**Kick-off: powered lower-limb exoskeleton for gait training**

Rehabilitation clinics want to get patients with weak or paralysed legs walking again. We will build a battery-powered exoskeleton that moves the wearer's hips and knees. The wearer balances on crutches, and an assistant walks behind. We build each machine to order, about 60 a year, and each one serves many patients.

**Wearers**
- Height 1.60 to 1.90 m, mass up to 100 kg, hips 350 to 410 mm wide, thigh girth up to 600 mm, shoes up to 100 mm wide.
- The machine goes on over clothes. Limb supports must be adjustable with the wearer in place.

**Motion, at each hip and knee**
- 110 N·m peak; 40 N·m continuous at 130°/s.
- Hip from 15° extension to 95° flexion; knee from straight to 100°.
- Toes must clear the floor in swing.

**Loads**
- The whole weight of wearer and machine on one forefoot, at every step.
- 200 N backward from each of the assistant's hands.

**Size and mass**
- 23 kg complete.
- At most 125 mm beside the wearer's thigh, so that a wide chair still fits.
- Through an 800 mm door at any setting.

**Power and control**
- Four hours of training per charge, from the clinics' existing 29.4 V, 7 A chargers.
- It carries the therapist's tablet, 186 × 114 × 9 mm.

**Safety**
- An emergency stop or a loss of power must freeze the legs. Staff must then be able to seat the wearer without power.
- IEC 80601-2-78 applies. Use is indoors, with sweat and daily wiping.

We have a general machine and sheet-metal shop, plastics printing, a sewing room and an electronics bench. Outside firms do casting, moulding, forging, gear cutting, heat treatment, grinding and surface finishing.

The designer's answer:

## What the wearer sets

By usual body proportions, the thigh is 0.245 of height and the knee stands at 0.285. That gives 392 to 466 mm from hip to knee, and 456 to 542 mm from knee to floor. I make the thigh settable from 370 to 490 mm, and knee to footplate from 420 to 590 mm.

The main load cases are:

- **Forefoot:** (100 + 23) kg × 9.81 = 1,207 N. The ball of the foot is 180 mm ahead of the ankle, so the ankle stop sees 217 N·m.
- **Thigh cuff:** 110 N·m / 0.166 m = 663 N, on the shortest thigh.
- **Shank cuff:** 110 N·m / 0.146 m = 753 N.

## Fitting a drive beside a thigh

Gearbox, motor, brake and encoder together are 102.5 mm long. The cuff and its mounting take 27 mm of the 125 mm allowed.

| Choice | Option | Result |
|---|---|---|
| Drive | On the joint's axis | 102.5 + 51 mm hub + 27 = 180.5 mm: too wide |
| Drive | Across the thigh, with a belt | 102.5 + two 5 mm plates + 27 = 139.5 mm: too wide |
| Drive | **Along the thigh, with a bevel pair** | 110.5 mm from cuff liner to clamp levers: fits |
| Ankle | Powered | About 1.26 kg of motor, gears and brake each, on a tight mass budget |
| Ankle | Rigid | The shank cannot roll over a flat foot |
| Ankle | **Sprung, with a settable stop** | Lifts the toes without power |

A drive along the thigh must be short. Each joint module ends 183 mm from its axis, so two meet end to end in 366 mm, inside the 370 mm setting.

## Torque through one joint module

One module serves both hips and both knees.

- **Continuous:** 0.4 N·m motor × 36 (planetary) × 4 (bevel) × 0.8 = 46 N·m. I rate it at 45.
- **Speed:** 3,600 rpm / 144 = 25 rpm, or 150°/s.
- **Peak:** the gearbox allows 30 N·m. Times 4, less bevel losses, that is about 110 N·m.
- **Brake:** 1 N·m × 144 = 144 N·m, above the peak.

The bevel wheel sees 110 / 0.052 = 2.1 kN at its teeth. The pinion is therefore held on both sides of them, by a 6805 bearing and a bush. The output hub turns on two 7905 angular-contact bearings. Their fixed axle ties the two side plates together. The foot lies 99 mm inboard of the thigh's middle plane, so on an upright leg these bearings also carry 1,207 × 0.099 = 119 N·m sideways. At full inward splay, the hip's carry about 210 N·m.

A steel pin in each link runs in a blind groove that ends 2° past the working range. At peak torque it takes 110 / 0.031 = 3.5 kN.

## Lengths that lock without play

The two thigh modules are joined by slides on both faces. V-grooves wedge on ribs of the plates and carry the torque; two cam levers hold the length.

The shank is a 34 × 20 mm slider in a channel rail, clamped by two M8 screws. With the whole weight on the forefoot of an upright leg, the slider bends by 217 N·m edgewise (62 MPa) and 118 N·m flatwise (70 MPa): 132 MPa at the corner.

At the pelvis, each corner block moves 70 mm together with its two 20 mm tubes, which are clamped in a beam, for 320 to 460 mm between the thighs. The legs also splay, from 3° out to 4° in. A set screw bears the inward load of a step, so the clamp screws need not hold it by friction.

## Foot, ankle and cuffs

The ankle turns on an 18 mm pin, from 25° down to 15° up. Its spring gives about 4 N·m at a level foot. An M10 screw sets the upper stop. Fully out, it acts 30 mm from the axis, so it takes 217 / 0.030 = 7.2 kN, and the rocker is tempered steel.

The thigh cuff opens from 114 to 194 mm by a sliding wing, and shifts 50 mm backward. The shank cuff moves 40 mm fore and aft and 30 mm inward. All these clamps are reached from outside the limb.

## Materials and processes at 60 a year

No piece sells enough to repay a mould or forging die. Milled pockets get corners that ordinary end mills can cut, and most bent pieces start as flat blanks.

| Pieces | Material | Process |
|---|---|---|
| Side plates, slides, rails, hip arms, ankle housings, foot brackets | 7075-T6 | Milled |
| Cuff carriers, brackets, bows, wings | 7075-T6 | Cut from plate; bows rolled, wings bent soft and then hardened |
| Output hubs, axles | 7075-T6 | Turned |
| Gear cases, spines, beam, corner blocks, motor housings | 6061-T6 | Milled |
| Motor cans, covers, footplates, back tray and lid | 5052-H32 | Cut; all but the flat covers bent |
| Knee links and ankle rockers; stop pins | 42CrMo4 | Milled; turned |
| Ankle pins | Stainless 420 | Turned, hardened, ground |
| End caps, handle heads, battery cradle, tablet holder | PA12 | Sintered from powder |
| Cuff shells, heel cups; straps | PP; acetal | Cut flat, bent hot |
| Harness; liners and pads | Fabric; foam | Cut, sewn or glued |

Motors, gearboxes, brakes, encoders, bearings, batteries, buckles and ratchets are bought. A gear cutter makes the bevels to drawing.

## Power, stopping and cables

A 29.4 V charger suits seven lithium cells in series. Two packs of 25.55 V and 5.7 Ah hold 291 Wh, which allows a mean of 73 W for four hours. The four brakes take 36 W of that while they are open.

One contact of the emergency stop opens the drive relay. The other cuts the only supply to the brakes and gate drivers, so a welded relay cannot keep the legs moving. A sprung button in each module's front cover releases its brake while it is held.

One 6 mm cable per leg runs through a trough in the hip arm to the hip's driver board; a second runs on to the knee's. Loops behind the hip and between the modules take up motion and thigh length.

## Assembly and service

1. Build each drive as a cartridge.
2. Fit hub, link and bevel wheel through the gear case, set the shims, then close the plates.
3. Slide in the drive, and add button, covers and cables.
4. Add shank, foot and shank cuff to the knee module, join it to the hip module, then add the thigh cuff.
5. Build the back unit round the beam, clamp in the corners, then fit the harness and legs.
6. Zero the joints; test stops, brakes and releases.

With the lid off and the cradle's four screws undone, the batteries slide out downward in their cradle.

## Check against the brief

| Target | Verdict |
|---|---|
| Height 1.60–1.90 m | Met: both length ranges cover it |
| Hips 350–410 mm | Met: 312–452 mm clear between the axle caps |
| Thigh girth 600 mm | **Missed** on narrow hips, where the open cuffs would meet; met on wide ones. Question to the buyer: what girth must fit at 350 mm hips? |
| Shoes 100 mm | Met: about 110 mm between fastener heads |
| Adjustable with wearer in place | Met for the cuffs; their fit over clothes is to be tried |
| 110 N·m peak | Met for two seconds, at reduced speed: a driver's 10 A is 255 W, while 110 N·m at 150°/s needs 288 W |
| 40 N·m at 130°/s | Met by the ratings, 45 N·m and 150°/s; the heat in the closed motor can is to be tested |
| Hip and knee range | Met: hip 21° back to 108°, knee −2° to 112° |
| Toe clearance | To be tested |
| Forefoot load at every step | **Missed** at the widest hips: by the sums below, a guide tube sees 220 MPa of the 160 that 7075-T6 can bear, so the tubes must grow. The 138 to 156 MPa in shank rail, hip arm and slider are too close to call until their strength as anodised is known, and foot brackets, ankle housings and corner blocks still need their sums. Then to be tested, for life and for slip of the length clamps. The leg must lean forward over the foot, since a knee straight above the ankle would see 217 N·m against its drive's 110 |
| 200 N a hand | Met by the handle tube: 55 MPa, pulled at the grip's top, where 6061-T6 yields at about 275. A guide tube sees about 50 MPa at the widest hips, which its larger successor must bear on top of a step |
| 23 kg | **Missed:** estimated 4.7 kg trunk + 2 × 11.4 kg = 27.5 kg. Question to the buyer: may it weigh that, plus what the changes named below add? |
| 125 mm beside the thigh | Met: 110.5 mm |
| 800 mm door | Met: about 680 mm, widest and splayed out |
| Four hours | To be tested |
| 29.4 V, 7 A charger | Met, but for a diode's small drop: seven cells fill at 29.4 V, and the socket takes 10 A |
| Tablet | Met: 0.3 mm play a side |
| Freeze on stop or power loss | **Missed** until the gearboxes are stronger, then to be tested: the brakes hold 144 N·m at a joint, but the gearboxes only 30 × 4 = 120 N·m, and a wearer stopped close to a seat can put 130 N·m on a knee. The gearboxes must bear at least 144 / 4 = 36 N·m, which may cost mass and length; the shortest thigh spares (392 − 366) / 2 = 13 mm a module |
| Seating without power | **Missed**, and to be tested once changed: each joint needs a thumb on its button, which leaves two helpers no hand for the wearer. One lever, held by the assistant, must open all four brakes; how to slow the descent has to be worked out |
| IEC 80601-2-78 | To be tested |
| Sweat and daily wiping | **Missed** by the blackened steel of knee links, ankle rockers and screws, which would rust: it needs a protective coating, such as zinc flake. The rest is to be tested |

A break under the forefoot load would drop the wearer, so each part that carries it must stay below its fatigue strength, about 160 MPa for 7075-T6. The worst case is full inward splay, and the excess mass adds 4%:

- **Shank rail:** 56 mm wide, it bends by 217 N·m edgewise (27 MPa) and up to 163 N·m flatwise (104 MPa), and the weight presses it with 2 MPa: 133 × 1.04 = 138 MPa. At 48 mm, with a notched edge, it would see (185 + 40) × 1.04 = 234 MPa.
- **Slider:** splay adds 15 MPa and the weight's pressure 3 MPa: (132 + 15 + 3) × 1.04 = 156 MPa. Its T-slot is therefore only 18 mm wide inside; at 26 mm the slider would see about 177 MPa.
- **Hip arm:** a neck 49 mm wide would see 170 × 1.04 = 177 MPa. It is 58 mm wide, and grows on its underside, where the thigh leaves room: 177 × 49 / 58 = 150 MPa.
- **Knee link:** its neck, 40 × 12 mm, bends by 1,207 × 0.117 = 141 N·m flatwise (147 MPa) and by up to its drive's 110 N·m edgewise (34 MPa): 181 × 1.04 = 188 MPa at the corner. A wider neck would take room from a finger, so the link is of tempered 42CrMo4, which bears about 400 MPa. That costs 0.38 kg a leg.
- **Guide tubes:** the hip lies 216 mm ahead of them, so the weight twists each pair by 1,207 × 0.216 = 261 N·m. Across the widest setting's 70 mm gap, about half of that bends them, by 130 / 0.036 × 0.035 = 126 N·m each: 212 × 1.04 = 220 MPa. They must be thicker, or further apart.

The slot in which each link swings leaves only about 12 mm for a finger at its tightest. That can crush it, so a guard that folds as the link swings must close the slot; a stiff one would strike the gear case. The drives alone will not lift a 100 kg wearer from a seat; that takes about 130 N·m a knee, so arms must help.

The model that follows doesn't have the stronger gearboxes, the brake lever, the slowed descent, the slot guards, the stronger guide tubes or the steel's coating yet. I won't release it before all six are in; the buyer's two answers need not delay that work.

design.py (build123d, millimetres) builds the pieces and their assembly, and ends with product, the parts list, where each made piece names the folder of its shop programs. Its other words: bodies: what moves as one, the first standing still; joins: how the copies of a body hold; joints: a tree, each at 0 in the pose drawn; stops: copies that meet at the end of a range; couples: gears, screws, belts and cables; followers: pushed along until they touch; springs: their two ends; cables: drawn only; order: each copy with the way it comes from, and how far; show: about six seconds of the product at work; yearly: how many are made in a year; spec: the ratings, loads, sizes and flows of such a product; drives: what moves each axis; tools: tool points with their payload; balances: it walks, flies, swims or balances. Part 1 of 5:

FILE: design.py
"""Powered lower-limb exoskeleton for gait training: four driven joints, sprung ankles, settable to the wearer."""

from contextlib import contextmanager
from functools import cache
from math import asin, atan, atan2, cos, degrees, hypot, radians, sin, sqrt, tan

from build123d import *


# ---------------------------------------------------------------- settings and pose
# The robot faces -x. Its left leg is at -y (side -1), its right leg at +y (side +1).
HIP_WIDTH, HIP_WIDTHS = 350, (320, 460)  # between the thighs' inner faces
THIGH, THIGHS = 435, (370, 490)  # hip to knee
SHANK, SHANKS = 390, (320, 490)  # knee to ankle; the footplate lies 100 lower
SPLAY, SPLAYS = 1, (-3, 4)  # inward; the last degrees are for wide hips
EVERSION, EVERSIONS = 2, (0, 5)
HIP_RANGE, KNEE_RANGE, ANKLE_RANGE = (-21, 108), (-2, 112), (-25, 15)  # flexion and toes up count positive
LEAN = 4  # the trunk, forward
HIP_POSE, KNEE_POSE = {-1: 13, 1: -2}, {-1: 6, 1: 3}
SIDES = {-1: "left", 1: "right"}
WEIGHT, PEAK_TORQUE = 1207, 110  # N of a wearer of 100 kg with the robot; N m at a hip or knee

# ---------------------------------------------------------------- joint module
# One module serves both hips and both knees. X points backward, Y from the joint along the thigh, Z outward.
PLATE, HALF_GAP = 5, 27
FACE = HALF_GAP + PLATE
HEAD_R, FRONT, FRONT_CORNER, MODULE_END = 69, -75, -10, 183
PLATE_BACK, PLATE_STEP_X, PLATE_STEP_Y, PLATE_EDGE = -8, 34, 76, 1.2
POCKET_DEPTH, POCKET_RIB, OUTER_POCKETS, INNER_POCKETS, RIM_POCKETS = 3.6, 5, ((47.5, 27), (20.5, 11)), (31.5, 32), (58.5, 16)  # inside the plates
LONG_POCKET, SHORT_POCKET, FRONT_POCKET = ((-46, -20), (70, 178)), ((-46, -20), (70, 108)), ((-69, -50), (68, 120))
SLIDE_X, SLIDE_BOLTS, SLIDE_W, SLIDE_T, SLIDE_HOLE = -58, (135, 173), 30, 5, 8.2
VEE_X, VEE_HALF, VEE_H, VEE_Y, VEE_TIGHT = 7, 1.5, 1.2, (124, 180), 0.03  # the slides' ways
SPINE_POSTS, SPINE_BACK, SPINE_WEB, SPINE_SCREW, SPINE_RIM, SPINE_BOSS = ((52, 64), (128, 142), (166, MODULE_END)), -51, 2, 58, 4, 8
FRONT_COVER_T, FRONT_SCREWS, COVER_PLAY = 1, (56, 72, 88, 117, 177), 0.4
CAN_T, CAN_FRONT, CAN_BACK, CAN_R, CAN_TOP, CAN_EAR = 0.8, -22, 52, 18, 61, 51
CAN_SCREW_X, CAN_SCREWS = -15, (57, 97, 117, 156)
CAP_T, CAP_SCREW, CAP_CABLE, TIE_SEAT = 3, (28, 176), (43, 7), 1.5
WELL_X, WELL_HALF, WELL_FLOOR, WELL_WALL, CAN_NOTCH = 38.5, 13, 161, 1.5, 17  # the cables bend out here, within the module's length
CAN_SEAL_T, CAN_SEAL_TIGHT = 5, 0.7
ENCODER_SCREW_R, ENCODER_ANGLES, ENCODER_HOLES, RING_ENCODER_T = 30, (60, 120, 180, 300), range(0, 360, 60), 3.5
AXLE_D, SPIGOT_D, AXLE_CAP_D, AXLE_CAP_T = 25, 14, 20, 4
AXLE_WAIST, AXLE_SHORT = (16, 14), 0.5  # its shoulder ends short of the plate, which so always clamps the rings
HIP_CAP, HIP_CAP_RIM = (44, 40), 2
BEARING_Z, BEARING_W, BEARING_D = 16, 9, 42  # two 7905 back to back, whose load centres lie 56 apart
PINION_BEARING_W, PINION_BEARING_D = 7, 37  # 6805
RING_TIGHT = 0.01  # bearing seats, k5 and M7; twice that under the hub's outer rings, which turn
HUB_D, HUB_PILOT, HUB_FACE, HUB_END, HUB_SCREW_R, HUB_SCALLOP, HUB_LAND = 70, 47, 14, 25.5, 30, (36, 24), -6
HUB_SHOULDER = 3  # the bore is relieved between its two shoulders
LINK_R, LINK_T = 38, 12
CASE_R, CASE_ROOM, CASE_FLOOR, CASE_SKIN, CASE_POCKETS, SEAL_D, SEAL_T = 64.5, 62, (-13, -6.5), 2, (52.75, 17.5), 78, 5
BLOCK_X, BLOCK_Y, BLOCK_END, BLOCK_FLANK, BLOCK_POCKET = 37, 41, 68, (15.5, 62), ((-16, 16), (45, 59))  # the case's seat for the drive
CASE_SCREW, CASE_DOWEL, FLANGE_SCREW, LEAD_NOTCH = (27, 61), (12, 64.5), (32, 8), 19.5
STOP_R, STOP_D, STOP_SPARE, STOP_SEAT, STOP_SHANK, STOP_HEAD, STOP_PLAY = 31, 10, 2, 7, 11, 4.1, 0.3
STOP_OFFSETS = {"hip": 90, "knee": -120}  # from a link to its stop pin
MODULE, PINION_TEETH, WHEEL_TEETH, TOOTH_FACE, TOOTH_SHIFT, BACKLASH = 2, 15, 60, 16, 0.2, 0.2
WHEEL_WEB, WHEEL_BACK, WHEEL_RECESS = 19, 22.5, 43
NOSE_D, NOSE_SEAT, NOSE_BUSH_L, NOSE_LUG, NOSE_WALL = 10, 12, 8, (35.8, 43), 3.5
MESH_SHIM = 0.5  # under wheel and pinion; each is picked from 0.3 to 0.8 by the teeth's contact mark

# The drive, along the module's Y
PINION_END, PINION_FLOOR, FLANGE_T, FLANGE_H, PILOT_D, GEARBOX_SCREW_R = BLOCK_END, 48, 4.5, 45, 36, 23
FLANGE_FACE = BLOCK_END + MESH_SHIM
GEARBOX_FACE = FLANGE_FACE + FLANGE_T
GEARBOX_D, GEARBOX_RATIO, GEARBOX_SHAFT, GEARBOX_MID = 52, 36, 12, 90
MOTOR_FRONT, MOTOR_BACK, MOTOR_SQUARE, TIE_AT, MOTOR_PILOT = 117, 150, 53, 21.5, 22
STATOR_D, STATOR_BORE, STATOR_STACK, STATOR_COILS = 50, 30, (128.5, 143.5), 4
ROTOR_BEARINGS, ROTOR_SEAT, SHAFT_D, SHAFT_FLAT, SHAFT_ENDS = (119, 148), 14, 6, 2.5, (105, 174)
MOTOR_BEARING_D, PRELOAD_T = 16, 0.7  # 688; a wave washer preloads the rear one while its retaining compound sets
MOTOR_SEAT, JOURNAL = MOTOR_BEARING_D - RING_TIGHT, 8 + RING_TIGHT / 2
BELL_BACK, BRAKE_BACK, ENCODER_BACK, BRAKE_D, ENCODER_D, BRAKE_SCREW_R = 156, 170, 175.5, 52, 48, 20.5
RELEASE_Y, RELEASE_BUTTON, RELEASE_FLANGE, RELEASE_ROD, RELEASE_DEPTH, RELEASE_TRAVEL, RELEASE_LUG = 161, 12, (15, 1.5), 6, 7, 2, (-58, 5)
RELEASE_SPRING_D, RELEASE_WIRE, RELEASE_COILS, RELEASE_FREE = 8, 0.7, 6, 22  # 8 N at rest, 10 N pressed
LEAD_SLOT, LEAD_SLOT_FLOOR, LEAD_Y, MOTOR_PLUG, CARRIER_SCREWS = (-3, 11), 144, 146, (3, (112, 136), 5.2), ((120.5, 12), (120.5, -12), (153, 0))
DRIVER, DRIVER_MID, DRIVER_HOLES, CARRIER_T, DRIVER_LIFT, BOARD_T = (100, 48), 128, (45, 20), 2, 6, 1.6
CARRIER_WINDOWS, CARRIER_WINDOW_HALF = ((-46, -25), (31, 46)), 14  # clear of the heat's way
HEAT_PAD, PHASE_X, PHASE_PITCH = (10, 30, 112), -23, 7.8
BUS_HEADER, BUS_PEG, BUS_MOUTH, BUS_PLUG = (-1.5, 10.3), (1.73, 3.85), 6.4, (16, 7, 7.5)  # Micro-Fit 3.0, ten ways
BRAKE_PLUG, ENCODER_PLUG, RING_PLUG, THERMISTOR_PLUG = (32, -19.5), (29, 19.5), (-46.2, 0), (24, -20)

# ---------------------------------------------------------------- shank, ankle, foot
KNEE_LINK_W, KNEE_LINK_END, RAIL_SCREW_X, RAIL_SCREWS = 52, 126, 21.5, (86, 102, 118)
KNEE_NECK_W, KNEE_NECK, KNEE_WINDOW = 40, (62, 78), ((-14, 14), (93, 110))
RAIL_TOP, RAIL_END, RAIL_W = 73, 305, 56
RAIL_FACE, RAIL_T, RAIL_WEB = 13, 19, 3.8
RAIL_BOLT = 272
SLIDER_W, SLIDER_T, SLIDER_BOLT, SHANK_SLOT = 34, 20, 240, 8.4
SLIDER_CAVITY, SLIDER_LIP, SLIDER_FLOOR, SLIDER_NUT, SLIDER_RECESS = 18, 4.5, 4, (17, 15, 10), ((-15, 11), 10)
TICK, TICK_DEPTH = 5, 0.3
COVE = 6  # at the root of a step in a loaded link
ANKLE_T, ANKLE_NOSE, ANKLE_BACK, ANKLE_TOP, ANKLE_BOSS, ANKLE_SCREW = 44, -72, 30, 40, 15, 24
ANKLE_GROOVE, ANKLE_NOSE_T, ANKLE_NECK = 3, 26, -23
ANKLE_Z = RAIL_FACE - RAIL_WEB - SLIDER_T + ANKLE_GROOVE - ANKLE_T / 2
ANKLE_SLOT, SLOT_ENDS, SLOT_TOP, ROCKER_BOSS_L = 28.1, (-20, 18.5), 38, 26
PIN_D, BUSH_D, BUSH_L, BUSH_FLANGE = 18, 20, 12, (26, 1)  # two flanged bushes to ISO 3547
ROCKER_T, ROCKER_HUB, ROCKER_TOP, SPUR, LUG_W, EVERSION_BOLTS = 14, 14, 35.5, (26, -14), 22, (26, 48)
CROWN, CROWN_R, STOP_Z, STOP_SCREW_L, KNUCKLE, KNUCKLE_R, PLUNGER_Z = (-12, 28), 20, 29, 30, (-2, 19), 8, 18
# The spring lifts the toes with 4 N m at a level foot and 5.5 at the lowest, against 1.7 of footplate, foot and shoe.
SPRING_BORE, SPRING_D, SPRING_WIRE, SPRING_COILS, SPRING_FITTED, SPRING_FREE = 18.5, 16, 2.5, 10, 48, 56
PLUNGER_L, PLUNGER_TIP, PLUNGER_CONE, PLUNGER_FLOOR, PLUNGER_BORE = 34, 7, 7.5, 9, 16.5
PLUG_D, PLUG_L, PIN_SEAT, PIN_PLAY, PIN_HEAD, PIN_HOLLOW, PIN_THREAD = 20, 10, 4, 0.05, 22, (13, 23), 13.5
SOLE, TREAD_T, MIDSOLE_T, FOOTPLATE_T, FOOTPLATE_R = 115, 2, 10, 3, 7
FOOT_W = 124  # a shoe of 118 goes between the flanges
BALL_X, HEEL_X, TOE_BEND, TOE_L, HEEL_BEND, HEEL_L = -180, 26, (70, 22), 50, (40, 20), 25
BRACKET_W, BRACKET_TOP, BLADE_T, UPSTAND_T, UPSTAND_TOP, FLANGE_BOLT = 50, 17, 11, 5, -65, (-17, -86)
FLANGE_HOLE, FLANGE_SHIM = 6.4, 0.5  # the shim is picked from 0.2 to 0.8 by the bent footplate's width
EVERSION_STOP, EVERSION_STOP_L, EVERSION_BOSS, EVERSION_ROOM = -51, 16, (30, 21, 16), 4.2
ARCH_WINDOWS, ARCH_HALF = ((-146, -96), (-86, -36)), 32
FLANGE_ENDS, FLANGE_TOPS, FLANGE_SLOPE = (-174, 22), (-80, -60), (-150, -22)
HEEL_CUP_T, HEEL_CUP_Z, HEEL_CUP_FRONT, HEEL_CUP_BACK, HEEL_SCREWS = 3, (-87.5, -32), -24, 66, (-71, -82)
FOOT_Y = (ROCKER_T + FOOT_W) / 2  # inward from the rocker to the middle of the foot
STRAP_SCREW_Z, T_NUT_HOLE, T_NUT_L, LONG_T_NUT_L = -87, 5.6, 4.6, 7.4

# ---------------------------------------------------------------- cuffs and straps
SHELL_T, LINER_T, STRAP_T, STRAP_W, STRAP_END, PAD_T, PAD_HOLE, FACET, CUFF_PITCH, TEE_W = 2, 5, 2, 22, 11, 5, 11, 30, 24, 16
LADDER_LIFT, RATCHET_BASE = 7.6, 3
# A strap's width over all, its leg from the screw to the arch, its pad's height, the pad's leg, and the ladder's tail.
STRAPS = {"Thigh": (124, 31, 56, 42, 110), "Shank": (138, 7, 62, 18, 60), "Instep": (FOOT_W + 2 * STRAP_T, 28, 46, 8, 45), "Toe": (FOOT_W + 2 * STRAP_T, 19, 36, 2, 45)}
FOOT_STRAPS = {"Instep": (-88, 0), "Toe": (-165, 25)}  # the screw's place, and the lean toward the heel
# The thigh cuff stands at its narrowest. Its wing opens it from 114 to 194 between the liners, and to a girth of 670.
THIGH_CUFF_Y, THIGH_CUFF_H, THIGH_STRAPS, THIGH_STRAP_X, THIGH_CUFF_BACK, THIGH_CUFF_R, THIGH_SHELL_END = 204, 84, 48, -48, 60, 48, 54
THIGH_CUFF_SCREW, THIGH_CUFF_SHIFT = -15, 50
STEM_X, STEM_W, STEM_SCREWS, CUFF_SPACER_T, CUFF_CARRIER_T = -32, 19, (120, 145, 170), 8, 6
BOW_T, BOW_H, WING_T, WING_H, WING_R, WING_SCREWS, WING_SHIFT, SHELL_SCREW = 6, 50, 4, 44, 20, (17, 35), 80, -5
# The shank cuff is 128 wide between its liner's sides.
SHANK_CUFF_Y, SHANK_CUFF_H, SHANK_STRAPS, SHANK_STRAP_X, SHANK_CUFF_BACK = 146, 104, 36, -4, 70
SHANK_CUFF_IN, SHANK_CUFF_R, SHANK_CUFF_SHIFTS = 80, 55, ((-20, 20), (0, 30))
SHANK_BOW_T, SHANK_BOW_SCREW = 4, 10
CUFF_ARM_H, CUFF_ARM_T, CUFF_ARM_FRONT, CUFF_ARM_SCREW = 44, 8, 44, 60
CUFF_ARM_WINDOWS = ((100, 154), (7.5, 19))  # where the arm is bent least
CUFF_BRACKET_T, CUFF_BRACKET_X, CUFF_BRACKET_SCREWS, CUFF_BRACKET_BACK = 8, 8, (86, 116), 94

# ---------------------------------------------------------------- pelvis and back unit, from the middle of the hips
ARM_ANGLE, ARM_W, ARM_T, ARM_STEP, ARM_FACE, ARM_HEAD = 34, 42, 26, 71, 200, (172, 168)
ARM_FLARE, ARM_KEEL, ARM_COVER_T, ARM_COVER_W, ARM_COVER_SCREWS = (32, 96), (34, 74, 104), 1, 39, (80, 204)
CHANNEL, CHANNEL_SIDES, CHANNEL_DEPTH = (88, 194), (-16.5, 2.5), 24
CABLE_SLOTS, CABLE_SLOT_W = ((106, 122), (162, 178)), 12  # in the trough's floor, on the inner side; each passes the plug
CHANNEL_MID = sum(CHANNEL_SIDES) / 2
HEAD_POCKET = ((172, 195), (131, 149))  # on the arm's inner face
THIGH_Y = HIP_WIDTH / 2 + FACE
SPLAY_Y = THIGH_Y - ARM_T / 2
BEAM_X, BEAM_Z, BEAM_H, BEAM_T, BEAM_HALF, BEAM_WINDOW, BEAM_WINDOW_PITCH = 216, 142, 62, 15, 140, (36, 30), 46
SPLAY_Z, LOCK_Z = 156, 124
SPLAY_STOP, SPLAY_STOP_L, SPLAY_TONGUE, SPLAY_LUG = (208, 100), 30, 14, 12
TUBE_D, TUBE_WALL, TUBE_L, TUBE_Z, TUBE_IN, TUBE_PLAY, TUBE_END_PLAY, TUBE_PIN = 20, 3, 165, 18, 30, 0.05, 0.3, 15
CORNER_T, CORNER_OUT, CORNER_WAIST, CORNER_TOP = 32, 17, 11, 194
CORNER_NOTCH = (22, 7)  # between the tubes' seats
CORNER_IN = BEAM_HALF + (HIP_WIDTH - HIP_WIDTHS[0]) / 2
CLAMP_L, CLAMP_T, CLAMP_SLIT, CLAMP_SCREWS = 46, 15, 0.6, (105, 129)
HANDLE_D, HANDLE_WALL, HANDLE_Z, GRIP_D, GRIP_Z, HEAD_TILT, HEAD_L = 22, 1.5, (174, 335), 32, (210, 322), 25, 22
BACK_FRONT, BACK_REAR, BACK_BOTTOM, BACK_TOP, BACK_HALF, TRAY_T, LID_T = 147, 245, -50, 371, 90, 2, 1
BACK_R, BACK_KNEE, BACK_TAPER = 18, 50, 8  # the rear of the back unit
TRAY_WINDOWS = ((114, 88, 0, 238), (146, 62, 0, 328), (146, 28, 0, 166), (54, 112, -35, 66), (54, 112, 35, 66), (146, 24, 0, -29))  # width, height and middle; behind the back pad
POST_T, POST_FRONT, POST_SCREW, POST_NOTCH = 14, 158, ((169, 189), 22), (179, 14)
LID_BLOCK, LID_BLOCK_L, LID_BLOCK_HOLE = 10, 24, 18.5
LID_BLOCKS = ((BACK_REAR - LID_T, 212, 90), (BACK_REAR - LID_T, 63, 90), (215, BACK_TOP - LID_T, 0), (207, BACK_BOTTOM + LID_T, 180))
KEYS, KEY_HOLE = ((174, 344), (198, 344), (186, 324), (174, 304), (198, 304)), 16
LAMPS, CHARGE_SOCKET, CLIP_SCREWS = ((172, 361), (186, 361), (200, 361)), (179, -17), ((207, 274), (207, 239))
CLIP_EYE = (11, 4.5)  # from its screw, and from the wall
POWER_KEY, ANTENNA, LEG_GROMMET, HANDLE_GROMMET = (186, 324), (186, 352), (176, 198), (208, 196)
LEG_HOLE, HANDLE_HOLE = 20, 14  # each passes its cable's plug
PACK, PACK_Z, PACK_PLAY, PACK_PAD, CRADLE_WALL, CRADLE_EARS = (38, 68, 132), 66, 0.5, 2, 2, ((35, -75), (79, 29))
MAIN_BOARD, MAIN_BOARD_Z, MAIN_HOLES, MAIN_LIFT = (140, 100), 236, (64, 44), 8
PLUGS = {"battery": (14, -42), "leg": (46, -34), "charger": (-38, 4), "handle": (60, 0), "keys": (-44, 42), "lamps": (-22, 42), "power key": (44, 42),
         "thermistor": (28, -45), "antenna": (0, 40)}  # on the main board
TABLET, TABLET_PIVOT, TABLET_TILT, TABLET_RANGE, TABLET_OFF = (186, 114, 9), (206, 403), 30, (-10, 30), 22
HOLDER_WALL, TABLET_POST_T, TABLET_LUG_T, TABLET_PIN_R, TABLET_POST_SCREWS = 2.5, 12, 6, 9, (192, 212)
HOLDER_FINGER, PUSH_HOLE = (12, 22), (55, 36)

# ---------------------------------------------------------------- corset
CUSHION_T, BACK_COVER_T, BACK_PAD_Z, BACK_PAD_R, BACK_PAD_EDGE = 15, 2, (-20, 378), (12, 60), 7
WRAP_T, WRAP_BACK, WRAP_R, WRAP_FACET, WRAP_FRONT, WRAP_Z, WRAP_DROPS = 5, 120, 50, 50, (-20, 12), (65, 298), (12, 31)
BELLY_AT, BELLY_TILT, BELLY_T, BELLY_H, BELLY_MID, BELLY_BEND, BELLY_WING = (-96, 138), 12, 5, 176, 130, (60, 30), 36
WEBBING_T, BELT_W, BELT_Z, BELT_REACH, BELT_R, BUCKLE_X = 2, 38, (56, -44), 126, 12, 68  # from the belly pad's middle
BUCKLE_L, BUCKLE_H, BUCKLE_BARS, BUCKLE_CATCH, BAR_R = 44, 7, (-9, 19), (-4, 12), WRAP_T / 2  # a strap is let out round the first bar, and sewn round the second
FOLD_R, FOLD_ANGLE, FOLD_GAP, SEAM_L = 10, 20, 0.2, 40
BELT_TAIL, SHOULDER_TAIL, SEAT_TAIL = 60, 100, 60  # the straight ends of the tails
SHOULDER_T, SHOULDER_LOOP, SHOULDER_SAG, SHOULDER_BUCKLE = 3, 10, 30, (10, 80)  # the slack lies inside the corset
TIE_Z, SHOULDER_Y, SEAT_X, SEAT_LOW, SEAT_BUCKLE = (237, 84), 45, 137, -210, -93
TIE_X, TIE_SCREWS, TIE_PLATE, CLINCH_HOLE, BARRIER_T = 176, (-11, 11), (18, 3), 6.4, 0.5

# ---------------------------------------------------------------- standard parts
PITCH = {2.5: 0.45, 3: 0.5, 4: 0.7, 5: 0.8, 6: 1, 8: 1.25, 10: 1.5, 20: 1.5}
CLEAR = {3: 3.4, 4: 4.5, 5: 5.5, 6: 6.6, 8: 8.4}
KEY_SIZE = {3: 2, 4: 2.5, 5: 3, 6: 4, 8: 5}
CAP_HEADS = {3: 5.5, 4: 7, 5: 8.5, 6: 10, 8: 13}  # ISO 4762
BUTTON_HEADS = {3: 5.7, 4: 7.6, 5: 9.5, 6: 10.5, 8: 14}  # ISO 7380
SUNK_HEAD = 2.24  # ISO 10642, times the thread

X, Y, Z = Vector(1, 0, 0), Vector(0, 1, 0), Vector(0, 0, 1)
UP = (Align.CENTER, Align.CENTER, Align.MIN)
DOWN = (Align.CENTER, Align.CENTER, Align.MAX)
BOTH = (-1, 1)


# ================================================================ features
def polar(r, angle):
    return r * cos(radians(angle)), r * sin(radians(angle))


def circle_of(r, angles, z=0):
    return [(*polar(r, a), z) for a in angles]


def block(xs, ys, zs, mode=Mode.ADD):
    """A box between two values on each axis."""
    with Locations((sum(xs) / 2, sum(ys) / 2, sum(zs) / 2)):
        Box(abs(xs[1] - xs[0]), abs(ys[1] - ys[0]), abs(zs[1] - zs[0]), mode=mode)


def disc(d, z0, z1, mode=Mode.ADD):
    """A cylinder on the Z axis."""
    with Locations((0, 0, z0)):
        Cylinder(d / 2, z1 - z0, align=UP, mode=mode)


def holes(spots, out, d, depth, sink=0):
    """Holes that open toward `out` at the spots; sink is the diameter of a 90 degree countersink."""
    with Locations(*[Plane(origin=spot, z_dir=out) for spot in spots]):
        Cylinder(d / 2, depth, align=DOWN, mode=Mode.SUBTRACT)
        if sink:
            Cone(d / 2, sink / 2, (sink - d) / 2, align=DOWN, mode=Mode.SUBTRACT)


def sunk(spots, out, size, depth):
    """Clearance holes for countersunk screws."""
    holes(spots, out, CLEAR[size], depth, SUNK_HEAD * size)


def tapped(spots, out, size, depth):
    """Blind threads, drilled two pitches deeper than they are tapped."""
    holes(spots, out, size, depth)
    holes(spots, out, size - PITCH[size], depth + 2 * PITCH[size])


def outline(*corners):
    """A face through corners (x, y) or (x, y, radius)."""
    with BuildSketch(mode=Mode.PRIVATE) as sketch:
        points = [c[:2] for c in corners]
        turning = sum(a[0] * b[1] - b[0] * a[1] for a, b in zip(points, points[1:] + points[:1]))
        Polygon(*(points if turning > 0 else points[::-1]), align=None)
        for x, y, r in (c for c in corners if len(c) > 2):
            fillet(sketch.vertices().sort_by_distance((x, y, 0))[0], r)
    return sketch.sketch


def round_at(sketch, spots, r):
    """Rounds the corners of a sketch that lie nearest to the spots."""
    for spot in spots:
        fillet(sketch.vertices().sort_by_distance((*spot, 0))[0], r)


def slot(a, b, width, mode=Mode.SUBTRACT):
    """A slot whose end centres are a and b."""
    SlotCenterPoint(((a[0] + b[0]) / 2, (a[1] + b[1]) / 2), b, width, mode=mode)


def screw_way(a, b, size, width):
    """The face of a slot in which a screw of this size travels from a to b and meets both ends."""
    a, b = Vector(*a), Vector(*b)
    play = (b - a).normalized() * (width - size - 0.04) / 2
    with BuildSketch(mode=Mode.PRIVATE) as sketch:
        slot(tuple(a + play)[:2], tuple(b - play)[:2], width, Mode.ADD)
    return sketch.sketch


def travel_slot(a, b, size, width):
    add(screw_way(a, b, size, width), mode=Mode.SUBTRACT)


def arc_pockets(r, width, angles, rib, z, depth):
    """Round-ended pockets along a circle, from z upward; a rib stays at each of the angles."""
    short = degrees(asin((width + rib) / 2 / r))
    with BuildSketch(mode=Mode.PRIVATE) as pockets:
        for start, end in zip(angles, angles[1:]):
            if end - start > 2 * short:
                SlotArc(Edge.make_circle(r, start_angle=start + short, end_angle=end - short), width)
    extrude(Pos(0, 0, z) * pockets.sketch, amount=depth, dir=Z, mode=Mode.SUBTRACT)


def rounded(xs, ys, r):
    """A rectangle between two values on each axis, with round corners."""
    return outline((xs[0], ys[0], r), (xs[1], ys[0], r), (xs[1], ys[1], r), (xs[0], ys[1], r))


def turn(profile, mode=Mode.ADD):
    """Revolves a half section (radius, z) about Z."""
    revolve(Plane.XZ * outline(*profile), Axis.Z, mode=mode)


def hex_socket(across, z, depth):
    with BuildSketch(Plane.XY.offset(z), mode=Mode.PRIVATE) as socket:
        RegularPolygon(across / 2, 6, major_radius=False)
    extrude(Pos(0, 0, z) * socket.sketch_local, amount=-depth, mode=Mode.SUBTRACT)


def walk(path, start, heading):
    """The place and heading at the start of each leg of a path, and at its end. A leg is a length, or (radius, degrees to the left)."""
    stations = [(Vector(*start), heading)]
    for leg in path:
        at, heading = stations[-1]
        if isinstance(leg, tuple):
            r, angle = leg
            stations.append((at + Vector(*polar(2 * r * sin(radians(abs(angle) / 2)), heading + angle / 2)), heading + angle))
        else:
            stations.append((at + Vector(*polar(leg, heading)), heading))
    return stations


def band(path, thick, start=(0, 0), heading=0):
    """The section of a bent strip: its right-hand face follows the path."""
    stations = walk(path, start, heading)
    faces = [[at + Vector(*polar(off, way + 90)) for at, way in stations] for off in (0, thick)]
    edges = [Edge.make_line(faces[0][k], faces[1][k]) for k in (0, -1)]
    for points in faces:
        for leg, a, b, (_, way) in zip(path, points, points[1:], stations):
            edges.append(Edge.make_tangent_arc(a, Vector(*polar(1, way)), b) if isinstance(leg, tuple) else Edge.make_line(a, b))
    return Face(Wire(edges))


def bend(path, thick, height, start=(0, 0), heading=0):
    """A bent strip, as high as given and centred on the XY plane."""
    extrude(Pos(0, 0, -height / 2) * band(path, thick, start, heading), amount=height, dir=Z)


def on_leg(path, leg, start=(0, 0), heading=0):
    """The right-hand face of a flat leg: x from its start along it, y along Z, z out of the strip."""
    at, way = walk(path, start, heading)[leg]
    return Plane(origin=at, x_dir=(*polar(1, way), 0), z_dir=(*polar(1, way - 90), 0))


def trim(plane, face, thick):
    """Cuts a face, drawn on a flat leg, through the strip."""
    extrude(plane.offset(0.5) * face, amount=thick + 1, dir=-plane.z_dir, mode=Mode.SUBTRACT)


def round_end(plane, x, height, r, thick):
    """Rounds both corners of a strip's end, which lies at x on a flat leg."""
    inward = -1 if x else 1
    with BuildSketch(mode=Mode.PRIVATE) as corners:
        with Locations((x + inward * (r - 1) / 2, 0)):
            Rectangle(r + 1, height + 2)
        with Locations((x + inward * 2 * r, 0)):
            RectangleRounded(4 * r, height, r, mode=Mode.SUBTRACT)
    trim(plane, corners.sketch, thick)


def round_ends(path, thick, height, r, start=(0, 0), heading=0):
    round_end(on_leg(path, 0, start, heading), 0, height, r, thick)
    round_end(on_leg(path, len(path) - 1, start, heading), path[-1], height, r, thick)


def widen(plane, corners, thick):
    """Adds to a flat leg an outline that is the same at both edges; the corners are those of one edge."""
    extrude(plane * outline(*corners, *[(x, -z, *r) for x, z, *r in corners[::-1]]), amount=thick, dir=-plane.z_dir)


def ticks(spots, length, up=1):
    """Engraved lines along X, from the spots into a face that looks up, or down."""
    groove = Plane.YZ * outline((0, -up * TICK_DEPTH), (TICK_DEPTH, 0), (-TICK_DEPTH, 0))
    extrude([(Pos(*spot) * groove).face() for spot in spots], amount=length, dir=X, mode=Mode.SUBTRACT)


def other_hand(make):
    """The mirror image of a piece, across its XY plane."""
    with BuildPart() as part:
        add(mirror(make(), Plane.XY, mode=Mode.PRIVATE))
    return part.part


# ================================================================ joint module
# Where a link points at both ends of its range, and where its stop pin then meets the ends of its groove; from the module's X toward its Y.
LINK_ANGLES = {"hip": [-ARM_ANGLE - limit for limit in HIP_RANGE[::-1]], "knee": [limit - 90 for limit in KNEE_RANGE]}
STOP_GROOVES = [[angle + STOP_OFFSETS[kind] + s * STOP_SPARE for angle, s in zip(angles, BOTH)] for kind, angles in LINK_ANGLES.items()]
PLATE_RIBS, CASE_RIBS, RIM_RIBS = (105, 225, 345, 465), (30, 150, 270, 390), (122, 220, 320, 418)


def mirrored(spot, z):
    return [(s * spot[0], spot[1], z) for s in BOTH]


def plate_pocket(xs, ys):
    extrude(Pos(0, 0, -PLATE) * rounded(xs, ys, 6.5), amount=POCKET_DEPTH, dir=Z, mode=Mode.SUBTRACT)


def vees(middle, span, section, mode):
    """A slide's two V-ways along Y, from their section across it."""
    faces = [(Pos(middle + s * VEE_X, span[0], 0) * (Plane.XZ * outline(*section))).face() for s in BOTH]
    extrude(faces, amount=span[1] - span[0], dir=Y, mode=mode)


def side_plate():
    """What the inner and outer plate share, with the outside face up at z = 0."""
    corner = hypot(FRONT, FRONT_CORNER)
    touch = polar(HEAD_R, 180 + degrees(atan(FRONT_CORNER / FRONT)) + 90 - degrees(asin(HEAD_R / corner)))
    with BuildSketch(mode=Mode.PRIVATE) as shape:
        Circle(HEAD_R)
        add(outline((0, 0), touch, (FRONT, FRONT_CORNER, 12), (FRONT, MODULE_END, 4), (PLATE_BACK, MODULE_END, 4),
                    (PLATE_BACK, PLATE_STEP_Y, 6), (PLATE_STEP_X, PLATE_STEP_Y, 6), (PLATE_STEP_X, 0)))
        round_at(shape, [(PLATE_STEP_X, sqrt(HEAD_R**2 - PLATE_STEP_X**2))], 4)
    plate = extrude(shape.sketch, amount=PLATE, dir=-Z)
    chamfer(plate.faces().sort_by(Axis.Z)[-1].edges(), PLATE_EDGE)
    vees(SLIDE_X, VEE_Y, [(-VEE_HALF, 0), (VEE_HALF, 0), (VEE_HALF - VEE_H, VEE_H), (VEE_H - VEE_HALF, VEE_H)], Mode.ADD)
    plate_pocket(*FRONT_POCKET)
    holes([(0, 0, 0)], Z, SPIGOT_D, PLATE)
    holes([(SLIDE_X, y, 0) for y in SLIDE_BOLTS], Z, SLIDE_HOLE, PLATE)
    holes([(CAN_SCREW_X, y, 0) for y in CAN_SCREWS], Z, 3, PLATE)
    holes(mirrored(CASE_DOWEL, 0), Z, 4, PLATE)
    sunk(mirrored(CASE_SCREW, 0) + [(SLIDE_X, SPINE_SCREW, 0)], Z, 5, PLATE)


@cache
def make_outer_plate_a():
    with BuildPart() as part:
        side_plate()
        for ring in OUTER_POCKETS:
            arc_pockets(*ring, PLATE_RIBS, POCKET_RIB, -PLATE, POCKET_DEPTH)
        plate_pocket(*LONG_POCKET)
        sunk(circle_of(ENCODER_SCREW_R, ENCODER_ANGLES), Z, 3, PLATE)
    return part.part


def make_outer_plate_b():
    return other_hand(make_outer_plate_a)


@cache
def make_inner_plate_b():
    """The link's stop pin runs in one of its two blind grooves, the hip's or the knee's, which the link's hub covers."""
    with BuildPart() as part:
        side_plate()
        for start, end in STOP_GROOVES:
            with BuildSketch(Plane.XY.offset(-PLATE)):
                SlotArc(Edge.make_circle(STOP_R, start_angle=start, end_angle=end), STOP_D + STOP_PLAY)
            extrude(amount=POCKET_DEPTH, dir=Z, mode=Mode.SUBTRACT)
            arc_pockets(*INNER_POCKETS, (start, end), 0, -PLATE, POCKET_DEPTH)
        arc_pockets(*RIM_POCKETS, RIM_RIBS, POCKET_RIB, -PLATE, POCKET_DEPTH)
        plate_pocket(*SHORT_POCKET)
        holes([(STEM_X, y, 0) for y in STEM_SCREWS], Z, 6, PLATE)
    return part.part


def make_inner_plate_a():
    return other_hand(make_inner_plate_b)


def make_gear_case():
    """A cup round the bevel wheel, closed by the outer plate; the link swings beneath its floor, and a lug on the floor carries the pinion's nose."""
    under, floor = CASE_FLOOR
    with BuildPart() as part:
        with BuildSketch(Plane.XY.offset(CASE_FLOOR[0])) as cup:
            Circle(CASE_R)
            add(outline((-BLOCK_X, 0), (BLOCK_X, 0), (BLOCK_X, BLOCK_END, 1), (-BLOCK_X, BLOCK_END, 1)))
            round_at(cup, [(s * BLOCK_X, sqrt(CASE_R**2 - BLOCK_X**2)) for s in BOTH], 6.5)
        extrude(amount=HALF_GAP - CASE_FLOOR[0])
        toe, flank = BLOCK_FLANK  # the foot's flanks leave room for a finger beside the link at the end of its range
        foot = outline((-toe, BLOCK_Y, 6), (toe, BLOCK_Y, 6), (BLOCK_X, flank, 1), (BLOCK_X, BLOCK_END, 1), (-BLOCK_X, BLOCK_END, 1), (-BLOCK_X, flank, 1))
        extrude(Pos(0, 0, -HALF_GAP) * foot, amount=HALF_GAP + CASE_FLOOR[0], dir=Z)
        extrude(Pos(0, 0, -HALF_GAP) * rounded(*BLOCK_POCKET, 4), amount=6, dir=Z, mode=Mode.SUBTRACT)
        disc(2 * CASE_ROOM, floor, HALF_GAP, Mode.SUBTRACT)
        arc_pockets(*CASE_POCKETS, CASE_RIBS, POCKET_RIB, under + CASE_SKIN, floor - under)
        lug = NOSE_SEAT / 2 + NOSE_WALL
        extrude(Pos(0, 0, floor) * rounded((-lug, lug), NOSE_LUG, 2), amount=lug - floor, dir=Z)
        disc(HUB_D + 1.2, under, floor, Mode.SUBTRACT)
        holes([(0, 0, under)], -Z, SEAL_D, SEAL_T, SEAL_D + 0.8)
        holes([(0, BLOCK_END, 0)], Y, PINION_BEARING_D, BLOCK_END - NOSE_LUG[1], PINION_BEARING_D + 1)  # the pinion's bearing slides in, and centres the drive
        holes([(0, NOSE_LUG[1], 0)], Y, NOSE_SEAT, NOSE_BUSH_L)
        for s in BOTH:
            tapped(mirrored(CASE_SCREW, s * HALF_GAP), s * Z, 5, 10.5)
            holes(mirrored(CASE_DOWEL, s * HALF_GAP), s * Z, 4, 7)
            tapped([(s * FLANGE_SCREW[0], BLOCK_END, z * FLANGE_SCREW[1]) for z in BOTH], Y, 4, 8.2)
            block((s * LEAD_NOTCH - 2, s * LEAD_NOTCH + 2), (50, BLOCK_END), (HALF_GAP - 3.5, HALF_GAP), Mode.SUBTRACT)  # the encoder's lead; the silicone that closes both notches is left out
    return part.part


def make_spine():
    """Spaces the plates along the front, and bears the squeeze of the slide bolts. Its windows lie behind the front cover; its lug guides the brake's release button."""
    front, inner, half = FRONT + FRONT_COVER_T, HALF_GAP - SPINE_RIM, SPINE_BOSS / 2
    across, face, (first, second, last) = (-HALF_GAP, HALF_GAP), Plane.YZ.offset(FRONT + FRONT_COVER_T), SPINE_POSTS
    with BuildPart() as part:
        block((front, front + SPINE_WEB), (first[0], MODULE_END), across)
        for post in (second, last):
            block((front, SPINE_BACK), post, across)
        for y in FRONT_SCREWS[:-1]:
            block((front, front + SPINE_BOSS), (y - half, y + half), (-half, half))
        for s in BOTH:
            block((front, SPINE_BACK), first, (s * 13, s * HALF_GAP))
            extrude(face * rounded((first[1] + 2, second[0] - 2), (s * (half + 1), s * inner), 4), amount=SPINE_WEB, dir=X, mode=Mode.SUBTRACT)
            tapped([(SLIDE_X, SPINE_SCREW, s * HALF_GAP)], s * Z, 5, 10.5)
        extrude(face * rounded((second[0] + 2, last[0] + 5), (-inner, inner), 4), amount=SPINE_BOSS, dir=X, mode=Mode.SUBTRACT)
        seat, lug = RELEASE_LUG
        edge = [(RELEASE_Y - lug, lug, 4), (last[0], lug, 3.2), (last[0], 2 * lug), (last[0] + 1, 2 * lug)]
        widen(Plane.YZ.offset(SPINE_BACK), edge, SPINE_BACK - seat)
        holes([(SPINE_BACK, RELEASE_Y, 0)], X, RELEASE_ROD + 0.2, SPINE_BACK - seat)
        holes([(SLIDE_X, y, HALF_GAP) for y in SLIDE_BOLTS], Z, SLIDE_HOLE, 2 * HALF_GAP)
        tapped([(front, y, 0) for y in FRONT_SCREWS], -X, 3, 6)
    return part.part


def make_front_cover():
    half = HALF_GAP - COVER_PLAY
    with BuildPart() as part:
        with BuildSketch():
            add(outline(*[(x, y, 2) for x, y in ((-half, FRONT_CORNER + 3), (half, FRONT_CORNER + 3), (half, MODULE_END), (-half, MODULE_END))]))
        extrude(amount=FRONT_COVER_T)
        holes([(0, y, FRONT_COVER_T) for y in FRONT_SCREWS], Z, CLEAR[3], FRONT_COVER_T)
        holes([(0, RELEASE_Y, FRONT_COVER_T)], Z, RELEASE_BUTTON + 1, FRONT_COVER_T)  # the brake's release button
    return part.part


CAN_PATH = [CAN_BACK - CAN_R - CAN_FRONT, (CAN_R, 90), 2 * (FACE + CAN_T - CAN_R), (CAN_R, 90), CAN_BACK - CAN_R - CAN_FRONT]


def make_motor_can():
    """Along its own Z, like the drive."""
    with BuildPart() as part:
        extrude(Pos(0, 0, CAN_EAR) * band(CAN_PATH, CAN_T, (CAN_FRONT, -FACE - CAN_T)), amount=MODULE_END - CAN_EAR, dir=Z)
        shoulder = outline((CAN_SCREW_X + 12, CAN_EAR - 1), (CAN_BACK + 1, CAN_EAR - 1), (CAN_BACK + 1, CAN_TOP), (CAN_SCREW_X + 26, CAN_TOP, 6))
        extrude(Plane.XZ * shoulder, amount=FACE + 2, both=True, mode=Mode.SUBTRACT)
        fillet(part.edges().filter_by(Axis.Y).group_by(Axis.X)[0], 3)
        half, deep = WELL_HALF, MODULE_END - CAN_NOTCH
        extrude(Plane.YZ.offset(CAN_BACK) * outline((-half, deep, 3), (half, deep, 3), (half, MODULE_END), (-half, MODULE_END)), amount=CAN_T, dir=-X, mode=Mode.SUBTRACT)
        for s in BOTH:
            holes([(x, s * (FACE + CAN_T), z) for x, z in [(CAN_SCREW_X, z) for z in CAN_SCREWS] + [CAP_SCREW]], s * Y, CLEAR[3], CAN_T)
    return part.part


def make_can_seal():
    """Closed-cell foam that shuts the can's mouth beside the gear case, against fingers and drips."""
    back, side, r = CAN_BACK - CAN_T + CAN_SEAL_TIGHT, FACE + CAN_SEAL_TIGHT, CAN_R - CAN_T + CAN_SEAL_TIGHT
    with BuildPart() as part:
        with BuildSketch(Plane.XY.offset(BLOCK_END - CAN_SEAL_T)):
            add(outline((0, -side), (back, -side, r), (back, side, r), (0, side)))
            Rectangle(2 * PLATE_STEP_X, 4 * FACE, mode=Mode.SUBTRACT)
            Rectangle(2 * BLOCK_X, 2 * HALF_GAP, mode=Mode.SUBTRACT)
        extrude(amount=CAN_SEAL_T)
    return part.part


def make_end_cap():
    """Closes the can and the gap between the plates; the cables are tied in two notches in the floor of its well."""
    back, side, r = CAN_BACK - CAN_T - COVER_PLAY, FACE - COVER_PLAY, CAN_R - CAN_T
    upper = [(SPINE_BACK + COVER_PLAY, HALF_GAP - COVER_PLAY), (PLATE_BACK + COVER_PLAY, HALF_GAP - COVER_PLAY), (PLATE_BACK + COVER_PLAY, side), (back, side, r)]
    with BuildPart() as part:
        with BuildSketch(Plane.XY.offset(MODULE_END - CAP_T)):
            add(outline(*upper, *[(c[0], -c[1], *c[2:]) for c in upper[::-1]]))
        extrude(amount=CAP_T)
        block((WELL_X - WELL_WALL, back), (-WELL_HALF - WELL_WALL, WELL_HALF + WELL_WALL), (WELL_FLOOR - CAP_T, MODULE_END))
        block((WELL_X, back), (-WELL_HALF, WELL_HALF), (WELL_FLOOR, MODULE_END), Mode.SUBTRACT)
        with BuildSketch(Plane.XY.offset(WELL_FLOOR)):
            for s in BOTH:
                slot((CAP_CABLE[0], s * CAP_CABLE[1]), (CAN_BACK, s * CAP_CABLE[1]), 6.8, Mode.ADD)
        extrude(amount=-CAP_T, mode=Mode.SUBTRACT)
        for s in BOTH:
            block((CAP_SCREW[0] - 5, CAP_SCREW[0] + 5), (s * 25, s * side), (CAP_SCREW[1] - 3.6, MODULE_END - CAP_T))
            holes([(CAP_SCREW[0], s * side, CAP_SCREW[1])], s * Y, 2.2, 10)
            holes([(CAP_CABLE[0], s * CAP_CABLE[1], WELL_FLOOR - CAP_T)], -Z, 9.5, TIE_SEAT)
    return part.part


def make_cable_tie():
    """Drawn tight round the cable and seated in the end cap, it keeps a pull off the plug."""
    return turned(ring_profile(6, 9, 2.5))


def cone_point(cone, along, out):
    """(radius, z) of a point `along` a pitch cone from its apex and `out` of it."""
    return along * sin(cone) + out * cos(cone), along * cos(cone) - out * sin(cone)


def bevel_teeth(teeth, mate, shift):
    """The rim of a straight bevel gear about +Z with its apex at the origin: the rim's corners, and the gap on +X."""
    cone, heel = atan(teeth / mate), MODULE * hypot(teeth, mate) / 2
    toe, tip, root = 1 - TOOTH_FACE / heel, MODULE * (1 + shift), -MODULE * (1.25 - shift)
    pitch_r, flank = heel * tan(cone), radians(20)
    involute = lambda r: (t := sqrt(max((r / pitch_r / cos(flank)) ** 2 - 1, 0))) - atan(t)
    half_gap = (MODULE * (radians(90) - 2 * shift * tan(flank)) + BACKLASH / 2) / 2 / pitch_r
    side = []
    for out in (root, root / 4, tip / 2, tip + 0.4):
        r = pitch_r + out
        angle = half_gap + involute(r) - involute(pitch_r)
        radius, z = cone_point(cone, heel, r * cos(angle) - pitch_r)
        side.append(Vector(radius, r * sin(angle), z))
    corners = side + [Vector(p.X, -p.Y, p.Z) for p in side[::-1]]
    gap = Solid.make_loft([Wire.make_polygon([p * f for p in corners]) for f in (toe - 0.03, 1.03)], ruled=True)
    rim = [cone_point(cone, heel * f, out * f) for f, out in ((toe, root - 1), (toe, tip), (1, tip), (1, root - 1))]
    return rim, gap


def make_bevel_wheel():
    rim, gap = bevel_teeth(WHEEL_TEETH, PINION_TEETH, -TOOTH_SHIFT)
    with BuildPart() as part:
        turn([(HUB_PILOT / 2, HUB_FACE), (rim[0][0], HUB_FACE), *rim[1:], (rim[3][0], WHEEL_BACK), (WHEEL_RECESS, WHEEL_WEB), (HUB_PILOT / 2, WHEEL_WEB)])
        with PolarLocations(0, WHEEL_TEETH):
            add(gap, mode=Mode.SUBTRACT)
        sunk(circle_of(HUB_SCREW_R, range(0, 360, 60), WHEEL_WEB), Z, 5, WHEEL_WEB - HUB_FACE)
        holes(circle_of(HUB_SCREW_R, [90], WHEEL_WEB), Z, 4, WHEEL_WEB - HUB_FACE)
    return part.part


def flatted(d, flat, z0, z1, mode=Mode.ADD):
    """A shaft or bore with a flat toward +X."""
    with BuildSketch(mode=Mode.PRIVATE) as section:
        Circle(d / 2)
        with Locations((flat + d / 2, 0)):
            Rectangle(d, d, mode=Mode.SUBTRACT)
    extrude(Pos(0, 0, z0) * section.sketch, amount=z1 - z0, dir=Z, mode=mode)


def make_bevel_pinion():
    """Its teeth lie between its nose's bush and its hub's 6805, which take 1.2 kN each at the peak torque. Its bore is eroded."""
    rim, gap = bevel_teeth(PINION_TEETH, WHEEL_TEETH, TOOTH_SHIFT)
    nose, tip, shoulder = NOSE_D / 2 - 0.02, NOSE_LUG[0], PINION_END - PINION_BEARING_W
    with BuildPart() as part:
        turn([(0, tip), (nose - 0.5, tip), (nose, tip + 0.5), (nose, rim[0][1]), *rim[:3], (AXLE_R + 1.5, shoulder), (AXLE_R, shoulder),
              (AXLE_R, PINION_END - 0.5), (AXLE_R - 0.5, PINION_END), (0, PINION_END)])
        flatted(GEARBOX_SHAFT - 0.02, 5, PINION_FLOOR, PINION_END, Mode.SUBTRACT)
        chamfer(part.faces().sort_by(Axis.Z)[-1].inner_wires()[0].edges(), 0.5)
        with PolarLocations(0, PINION_TEETH):
            add(gap, mode=Mode.SUBTRACT)
    return part.part


def both_ends(half):
    """A half section that is the same at both ends, from its upper half."""
    return half + [(r, -z) for r, z in half[::-1]]


HUB_SEAT = BEARING_D - 2 * RING_TIGHT
HUB_RELIEF = BEARING_Z - HUB_SHOULDER
HUB_PROFILE = both_ends([(BEARING_D / 2, HUB_RELIEF), (BEARING_D / 2 - 1.5, HUB_RELIEF), (BEARING_D / 2 - 1.5, BEARING_Z),
                         (HUB_SEAT / 2, BEARING_Z), (HUB_SEAT / 2, HUB_END - 0.5), (HUB_SEAT / 2 + 0.5, HUB_END), (HUB_PILOT / 2 - 0.52, HUB_END),
                         (HUB_PILOT / 2 - 0.02, HUB_END - 0.5), (HUB_PILOT / 2 - 0.02, HUB_FACE), (HUB_D / 2 - 0.5, HUB_FACE), (HUB_D / 2, HUB_FACE - 1)])


def make_output_hub():
    with BuildPart() as part:
        turn(HUB_PROFILE)
        holes(circle_of(HUB_SCREW_R, range(0, 360, 60), HUB_FACE), Z, CLEAR[5], 2 * HUB_FACE)
        holes(circle_of(HUB_SCREW_R, [90], HUB_FACE), Z, 4, 2 * HUB_FACE)
        holes(circle_of(HUB_SCALLOP[0], range(150, 450, 60), HUB_FACE), Z, HUB_SCALLOP[1], HUB_FACE - HUB_LAND)
    return part.part


AXLE_END, COLLAR_D, COLLAR_Z, SPIGOT_R, AXLE_R = FACE - 0.5, 28.5, -BEARING_Z - BEARING_W - MESH_SHIM, SPIGOT_D / 2 - 0.015, (AXLE_D + RING_TIGHT) / 2
AXLE_SHOULDER = HALF_GAP - AXLE_SHORT

AXLE_PROFILE = [(0, -AXLE_END), (SPIGOT_R - 0.5, -AXLE_END), (SPIGOT_R, 0.5 - AXLE_END), (SPIGOT_R, -HALF_GAP), (COLLAR_D / 2, -HALF_GAP), (COLLAR_D / 2, COLLAR_Z),
                (AXLE_R, COLLAR_Z), *both_ends([(AXLE_R, -AXLE_WAIST[1]), (AXLE_WAIST[0] / 2, -AXLE_WAIST[1])]),
                (AXLE_R, AXLE_SHOULDER - 0.5), (AXLE_R - 0.5, AXLE_SHOULDER), (SPIGOT_R, AXLE_SHOULDER), (SPIGOT_R, AXLE_END - 0.5), (SPIGOT_R - 0.5, AXLE_END), (0, AXLE_END)]


def make_axle():
    with BuildPart() as part:
        turn(AXLE_PROFILE)
        for s in BOTH:
            tapped([(0, 0, s * AXLE_END)], s * Z, 6, 14)
    return part.part


def ring_profile(bore, d, high, edge=0):
    return [(bore / 2, 0), (d / 2, 0), *([(d / 2, high - edge), (d / 2 - edge, high)] if edge else [(d / 2, high)]), (bore / 2, high)]


def stepped(z, *steps):
    """The half section of a solid shaft that starts at z; each step is (diameter, the z where it ends). Both ends have a lead-in."""
    profile = []
    for d, end in steps:
        profile += [(d / 2, z), (d / 2, end)]
        z = end
    (r0, z0), (r1, z1) = profile[0], profile[-1]
    return [(0, z0), (r0 - 0.4, z0), (r0, z0 + 0.4), *profile[1:-1], (r1, z1 - 0.4), (r1 - 0.4, z1), (0, z1)]


def turned(profile):
    with BuildPart() as part:
        turn(profile)
    return part.part


SHIM_PROFILE = ring_profile(AXLE_D + 0.1, COLLAR_D, HALF_GAP - BEARING_Z - BEARING_W)
SPACER_PROFILE = ring_profile(AXLE_D + 0.1, COLLAR_D, 2 * BEARING_Z)
AXLE_CAP_PROFILE = [*ring_profile(CLEAR[6], AXLE_CAP_D, AXLE_CAP_T, 1.5)[:-1], (SUNK_HEAD * 3, AXLE_CAP_T), (CLEAR[6] / 2, AXLE_CAP_T - SUNK_HEAD * 3 + CLEAR[6] / 2)]
STOP_PROFILE = stepped(-STOP_SHANK, (STOP_SEAT + 0.02, 0), (STOP_D, STOP_HEAD))


def make_axle_shim():
    """Ground to suit once the wheel shim is picked, from 1.7 to 2.45, so that the measured stack on the axle is as wide as the gear case."""
    return turned(SHIM_PROFILE)


def make_bearing_spacer():
    """Between the inner rings of the flush-ground pair. Both faces are ground to its own hub's measured shoulder, within 0.003,
    plus the 0.02 by which the axle's screws shorten it at 6 kN: the pair gets its built-in preload and no more."""
    return turned(SPACER_PROFILE)


def make_axle_cap():
    return turned(AXLE_CAP_PROFILE)


def make_stop_pin():
    """Pressed into the link's hub, where no finger reaches. The peak torque is 3.5 kN on its head: 92 MPa of shear, and 130 MPa on the groove's end."""
    return turned(STOP_PROFILE)


def make_hip_cap():
    with BuildPart() as part:
        with BuildSketch():
            RectangleRounded(*HIP_CAP, 4)
        extrude(amount=PLATE)
        with BuildSketch():  # hollow round its boss
            RectangleRounded(*[size - 2 * HIP_CAP_RIM for size in HIP_CAP], 4)
            Circle(AXLE_CAP_D / 2, mode=Mode.SUBTRACT)
        extrude(amount=POCKET_DEPTH, mode=Mode.SUBTRACT)
        sunk([(0, 0, PLATE)], Z, 6, PLATE)
    return part.part


def make_lip_seal():
    lip, rim = HUB_D / 2 - 0.3, SEAL_D / 2 + 0.12
    return turned([(HUB_D / 2 + 0.3, 1), (HUB_D / 2 + 1, 0), (rim, 0), (rim, SEAL_T), (rim - 1.3, SEAL_T), (rim - 1.3, 2), (lip + 1.5, 2), (lip + 1.5, 4), (lip, 4)])


def make_ring_encoder():
    """Its face at z = 0 reads the target. Its six threads fit the plates of both hands."""
    with BuildPart() as part:
        turn(ring_profile(HUB_PILOT + 4, 70, RING_ENCODER_T))
        holes(circle_of(ENCODER_SCREW_R, ENCODER_HOLES, RING_ENCODER_T), Z, 3, RING_ENCODER_T)
    return part.part


def make_encoder_ring():
    return turned(ring_profile(HUB_PILOT, 66, 3.8))


# ================================================================ drive: its Z is the module's Y, measured from the joint
CORNERS = [(x * TIE_AT, y * TIE_AT) for x in BOTH for y in BOTH]
GEARBOX_SCREWS, BRAKE_SCREWS = range(45, 360, 90), (90, 210, 330)


def square(z0, z1):
    with BuildSketch(mode=Mode.PRIVATE) as section:
        RectangleRounded(MOTOR_SQUARE, MOTOR_SQUARE, 5)
    extrude(Pos(0, 0, z0) * section.sketch, amount=z1 - z0, dir=Z)


def make_gearbox():
    with BuildPart() as part:
        disc(PILOT_D - 0.03, FLANGE_FACE, GEARBOX_FACE)
        disc(GEARBOX_D, GEARBOX_FACE, MOTOR_FRONT - 5)
        square(MOTOR_FRONT - 5, MOTOR_FRONT)
        disc(20.1, PINION_END, GEARBOX_MID - 8, Mode.SUBTRACT)
        disc(38.2, GEARBOX_MID - 8.1, GEARBOX_MID + 0.1, Mode.SUBTRACT)
        disc(12.2, GEARBOX_MID, MOTOR_FRONT, Mode.SUBTRACT)
        disc(MOTOR_PILOT, MOTOR_FRONT - 2.5, MOTOR_FRONT, Mode.SUBTRACT)
        holes(circle_of(GEARBOX_SCREW_R, GEARBOX_SCREWS, GEARBOX_FACE), -Z, 3, 9)
        holes([(x, y, MOTOR_FRONT) for x, y in CORNERS], Z, 4, 5)
    return part.part


def make_gearbox_output():
    with BuildPart() as part:
        flatted(GEARBOX_SHAFT, 5, PINION_FLOOR + 0.5, PINION_END)
        chamfer(part.faces().sort_by(Axis.Z)[0].edges(), 0.5)
        disc(20, PINION_END, GEARBOX_MID - 8)
        disc(38, GEARBOX_MID - 8, GEARBOX_MID)
    return part.part


def make_gearbox_input():
    with BuildPart() as part:
        disc(12, GEARBOX_MID + 0.5, MOTOR_FRONT - 2.5)
        flatted(SHAFT_D, SHAFT_FLAT, SHAFT_ENDS[0] - 0.5, MOTOR_FRONT, Mode.SUBTRACT)
    return part.part


def flange(z, thick, bore):
    with BuildSketch(mode=Mode.PRIVATE) as shape:
        RectangleRounded(2 * BLOCK_X, FLANGE_H, 8)
    extrude(Pos(0, 0, z) * shape.sketch, amount=thick, dir=Z)
    holes([(0, 0, z)], -Z, bore, thick)
    holes(corners_of(FLANGE_SCREW, z), -Z, CLEAR[4], thick)


def make_gearbox_flange():
    with BuildPart() as part:
        flange(FLANGE_FACE, FLANGE_T, PILOT_D)
        sunk(circle_of(GEARBOX_SCREW_R, GEARBOX_SCREWS, FLANGE_FACE), -Z, 3, FLANGE_T)
    return part.part


def make_pinion_shim():
    with BuildPart() as part:
        flange(BLOCK_END, MESH_SHIM, PINION_BEARING_D + 1)
    return part.part


def ring_pocket(inner, outer, z0, z1):
    turn([(inner, z0), (outer, z0), (outer, z1), (inner, z1)], Mode.SUBTRACT)
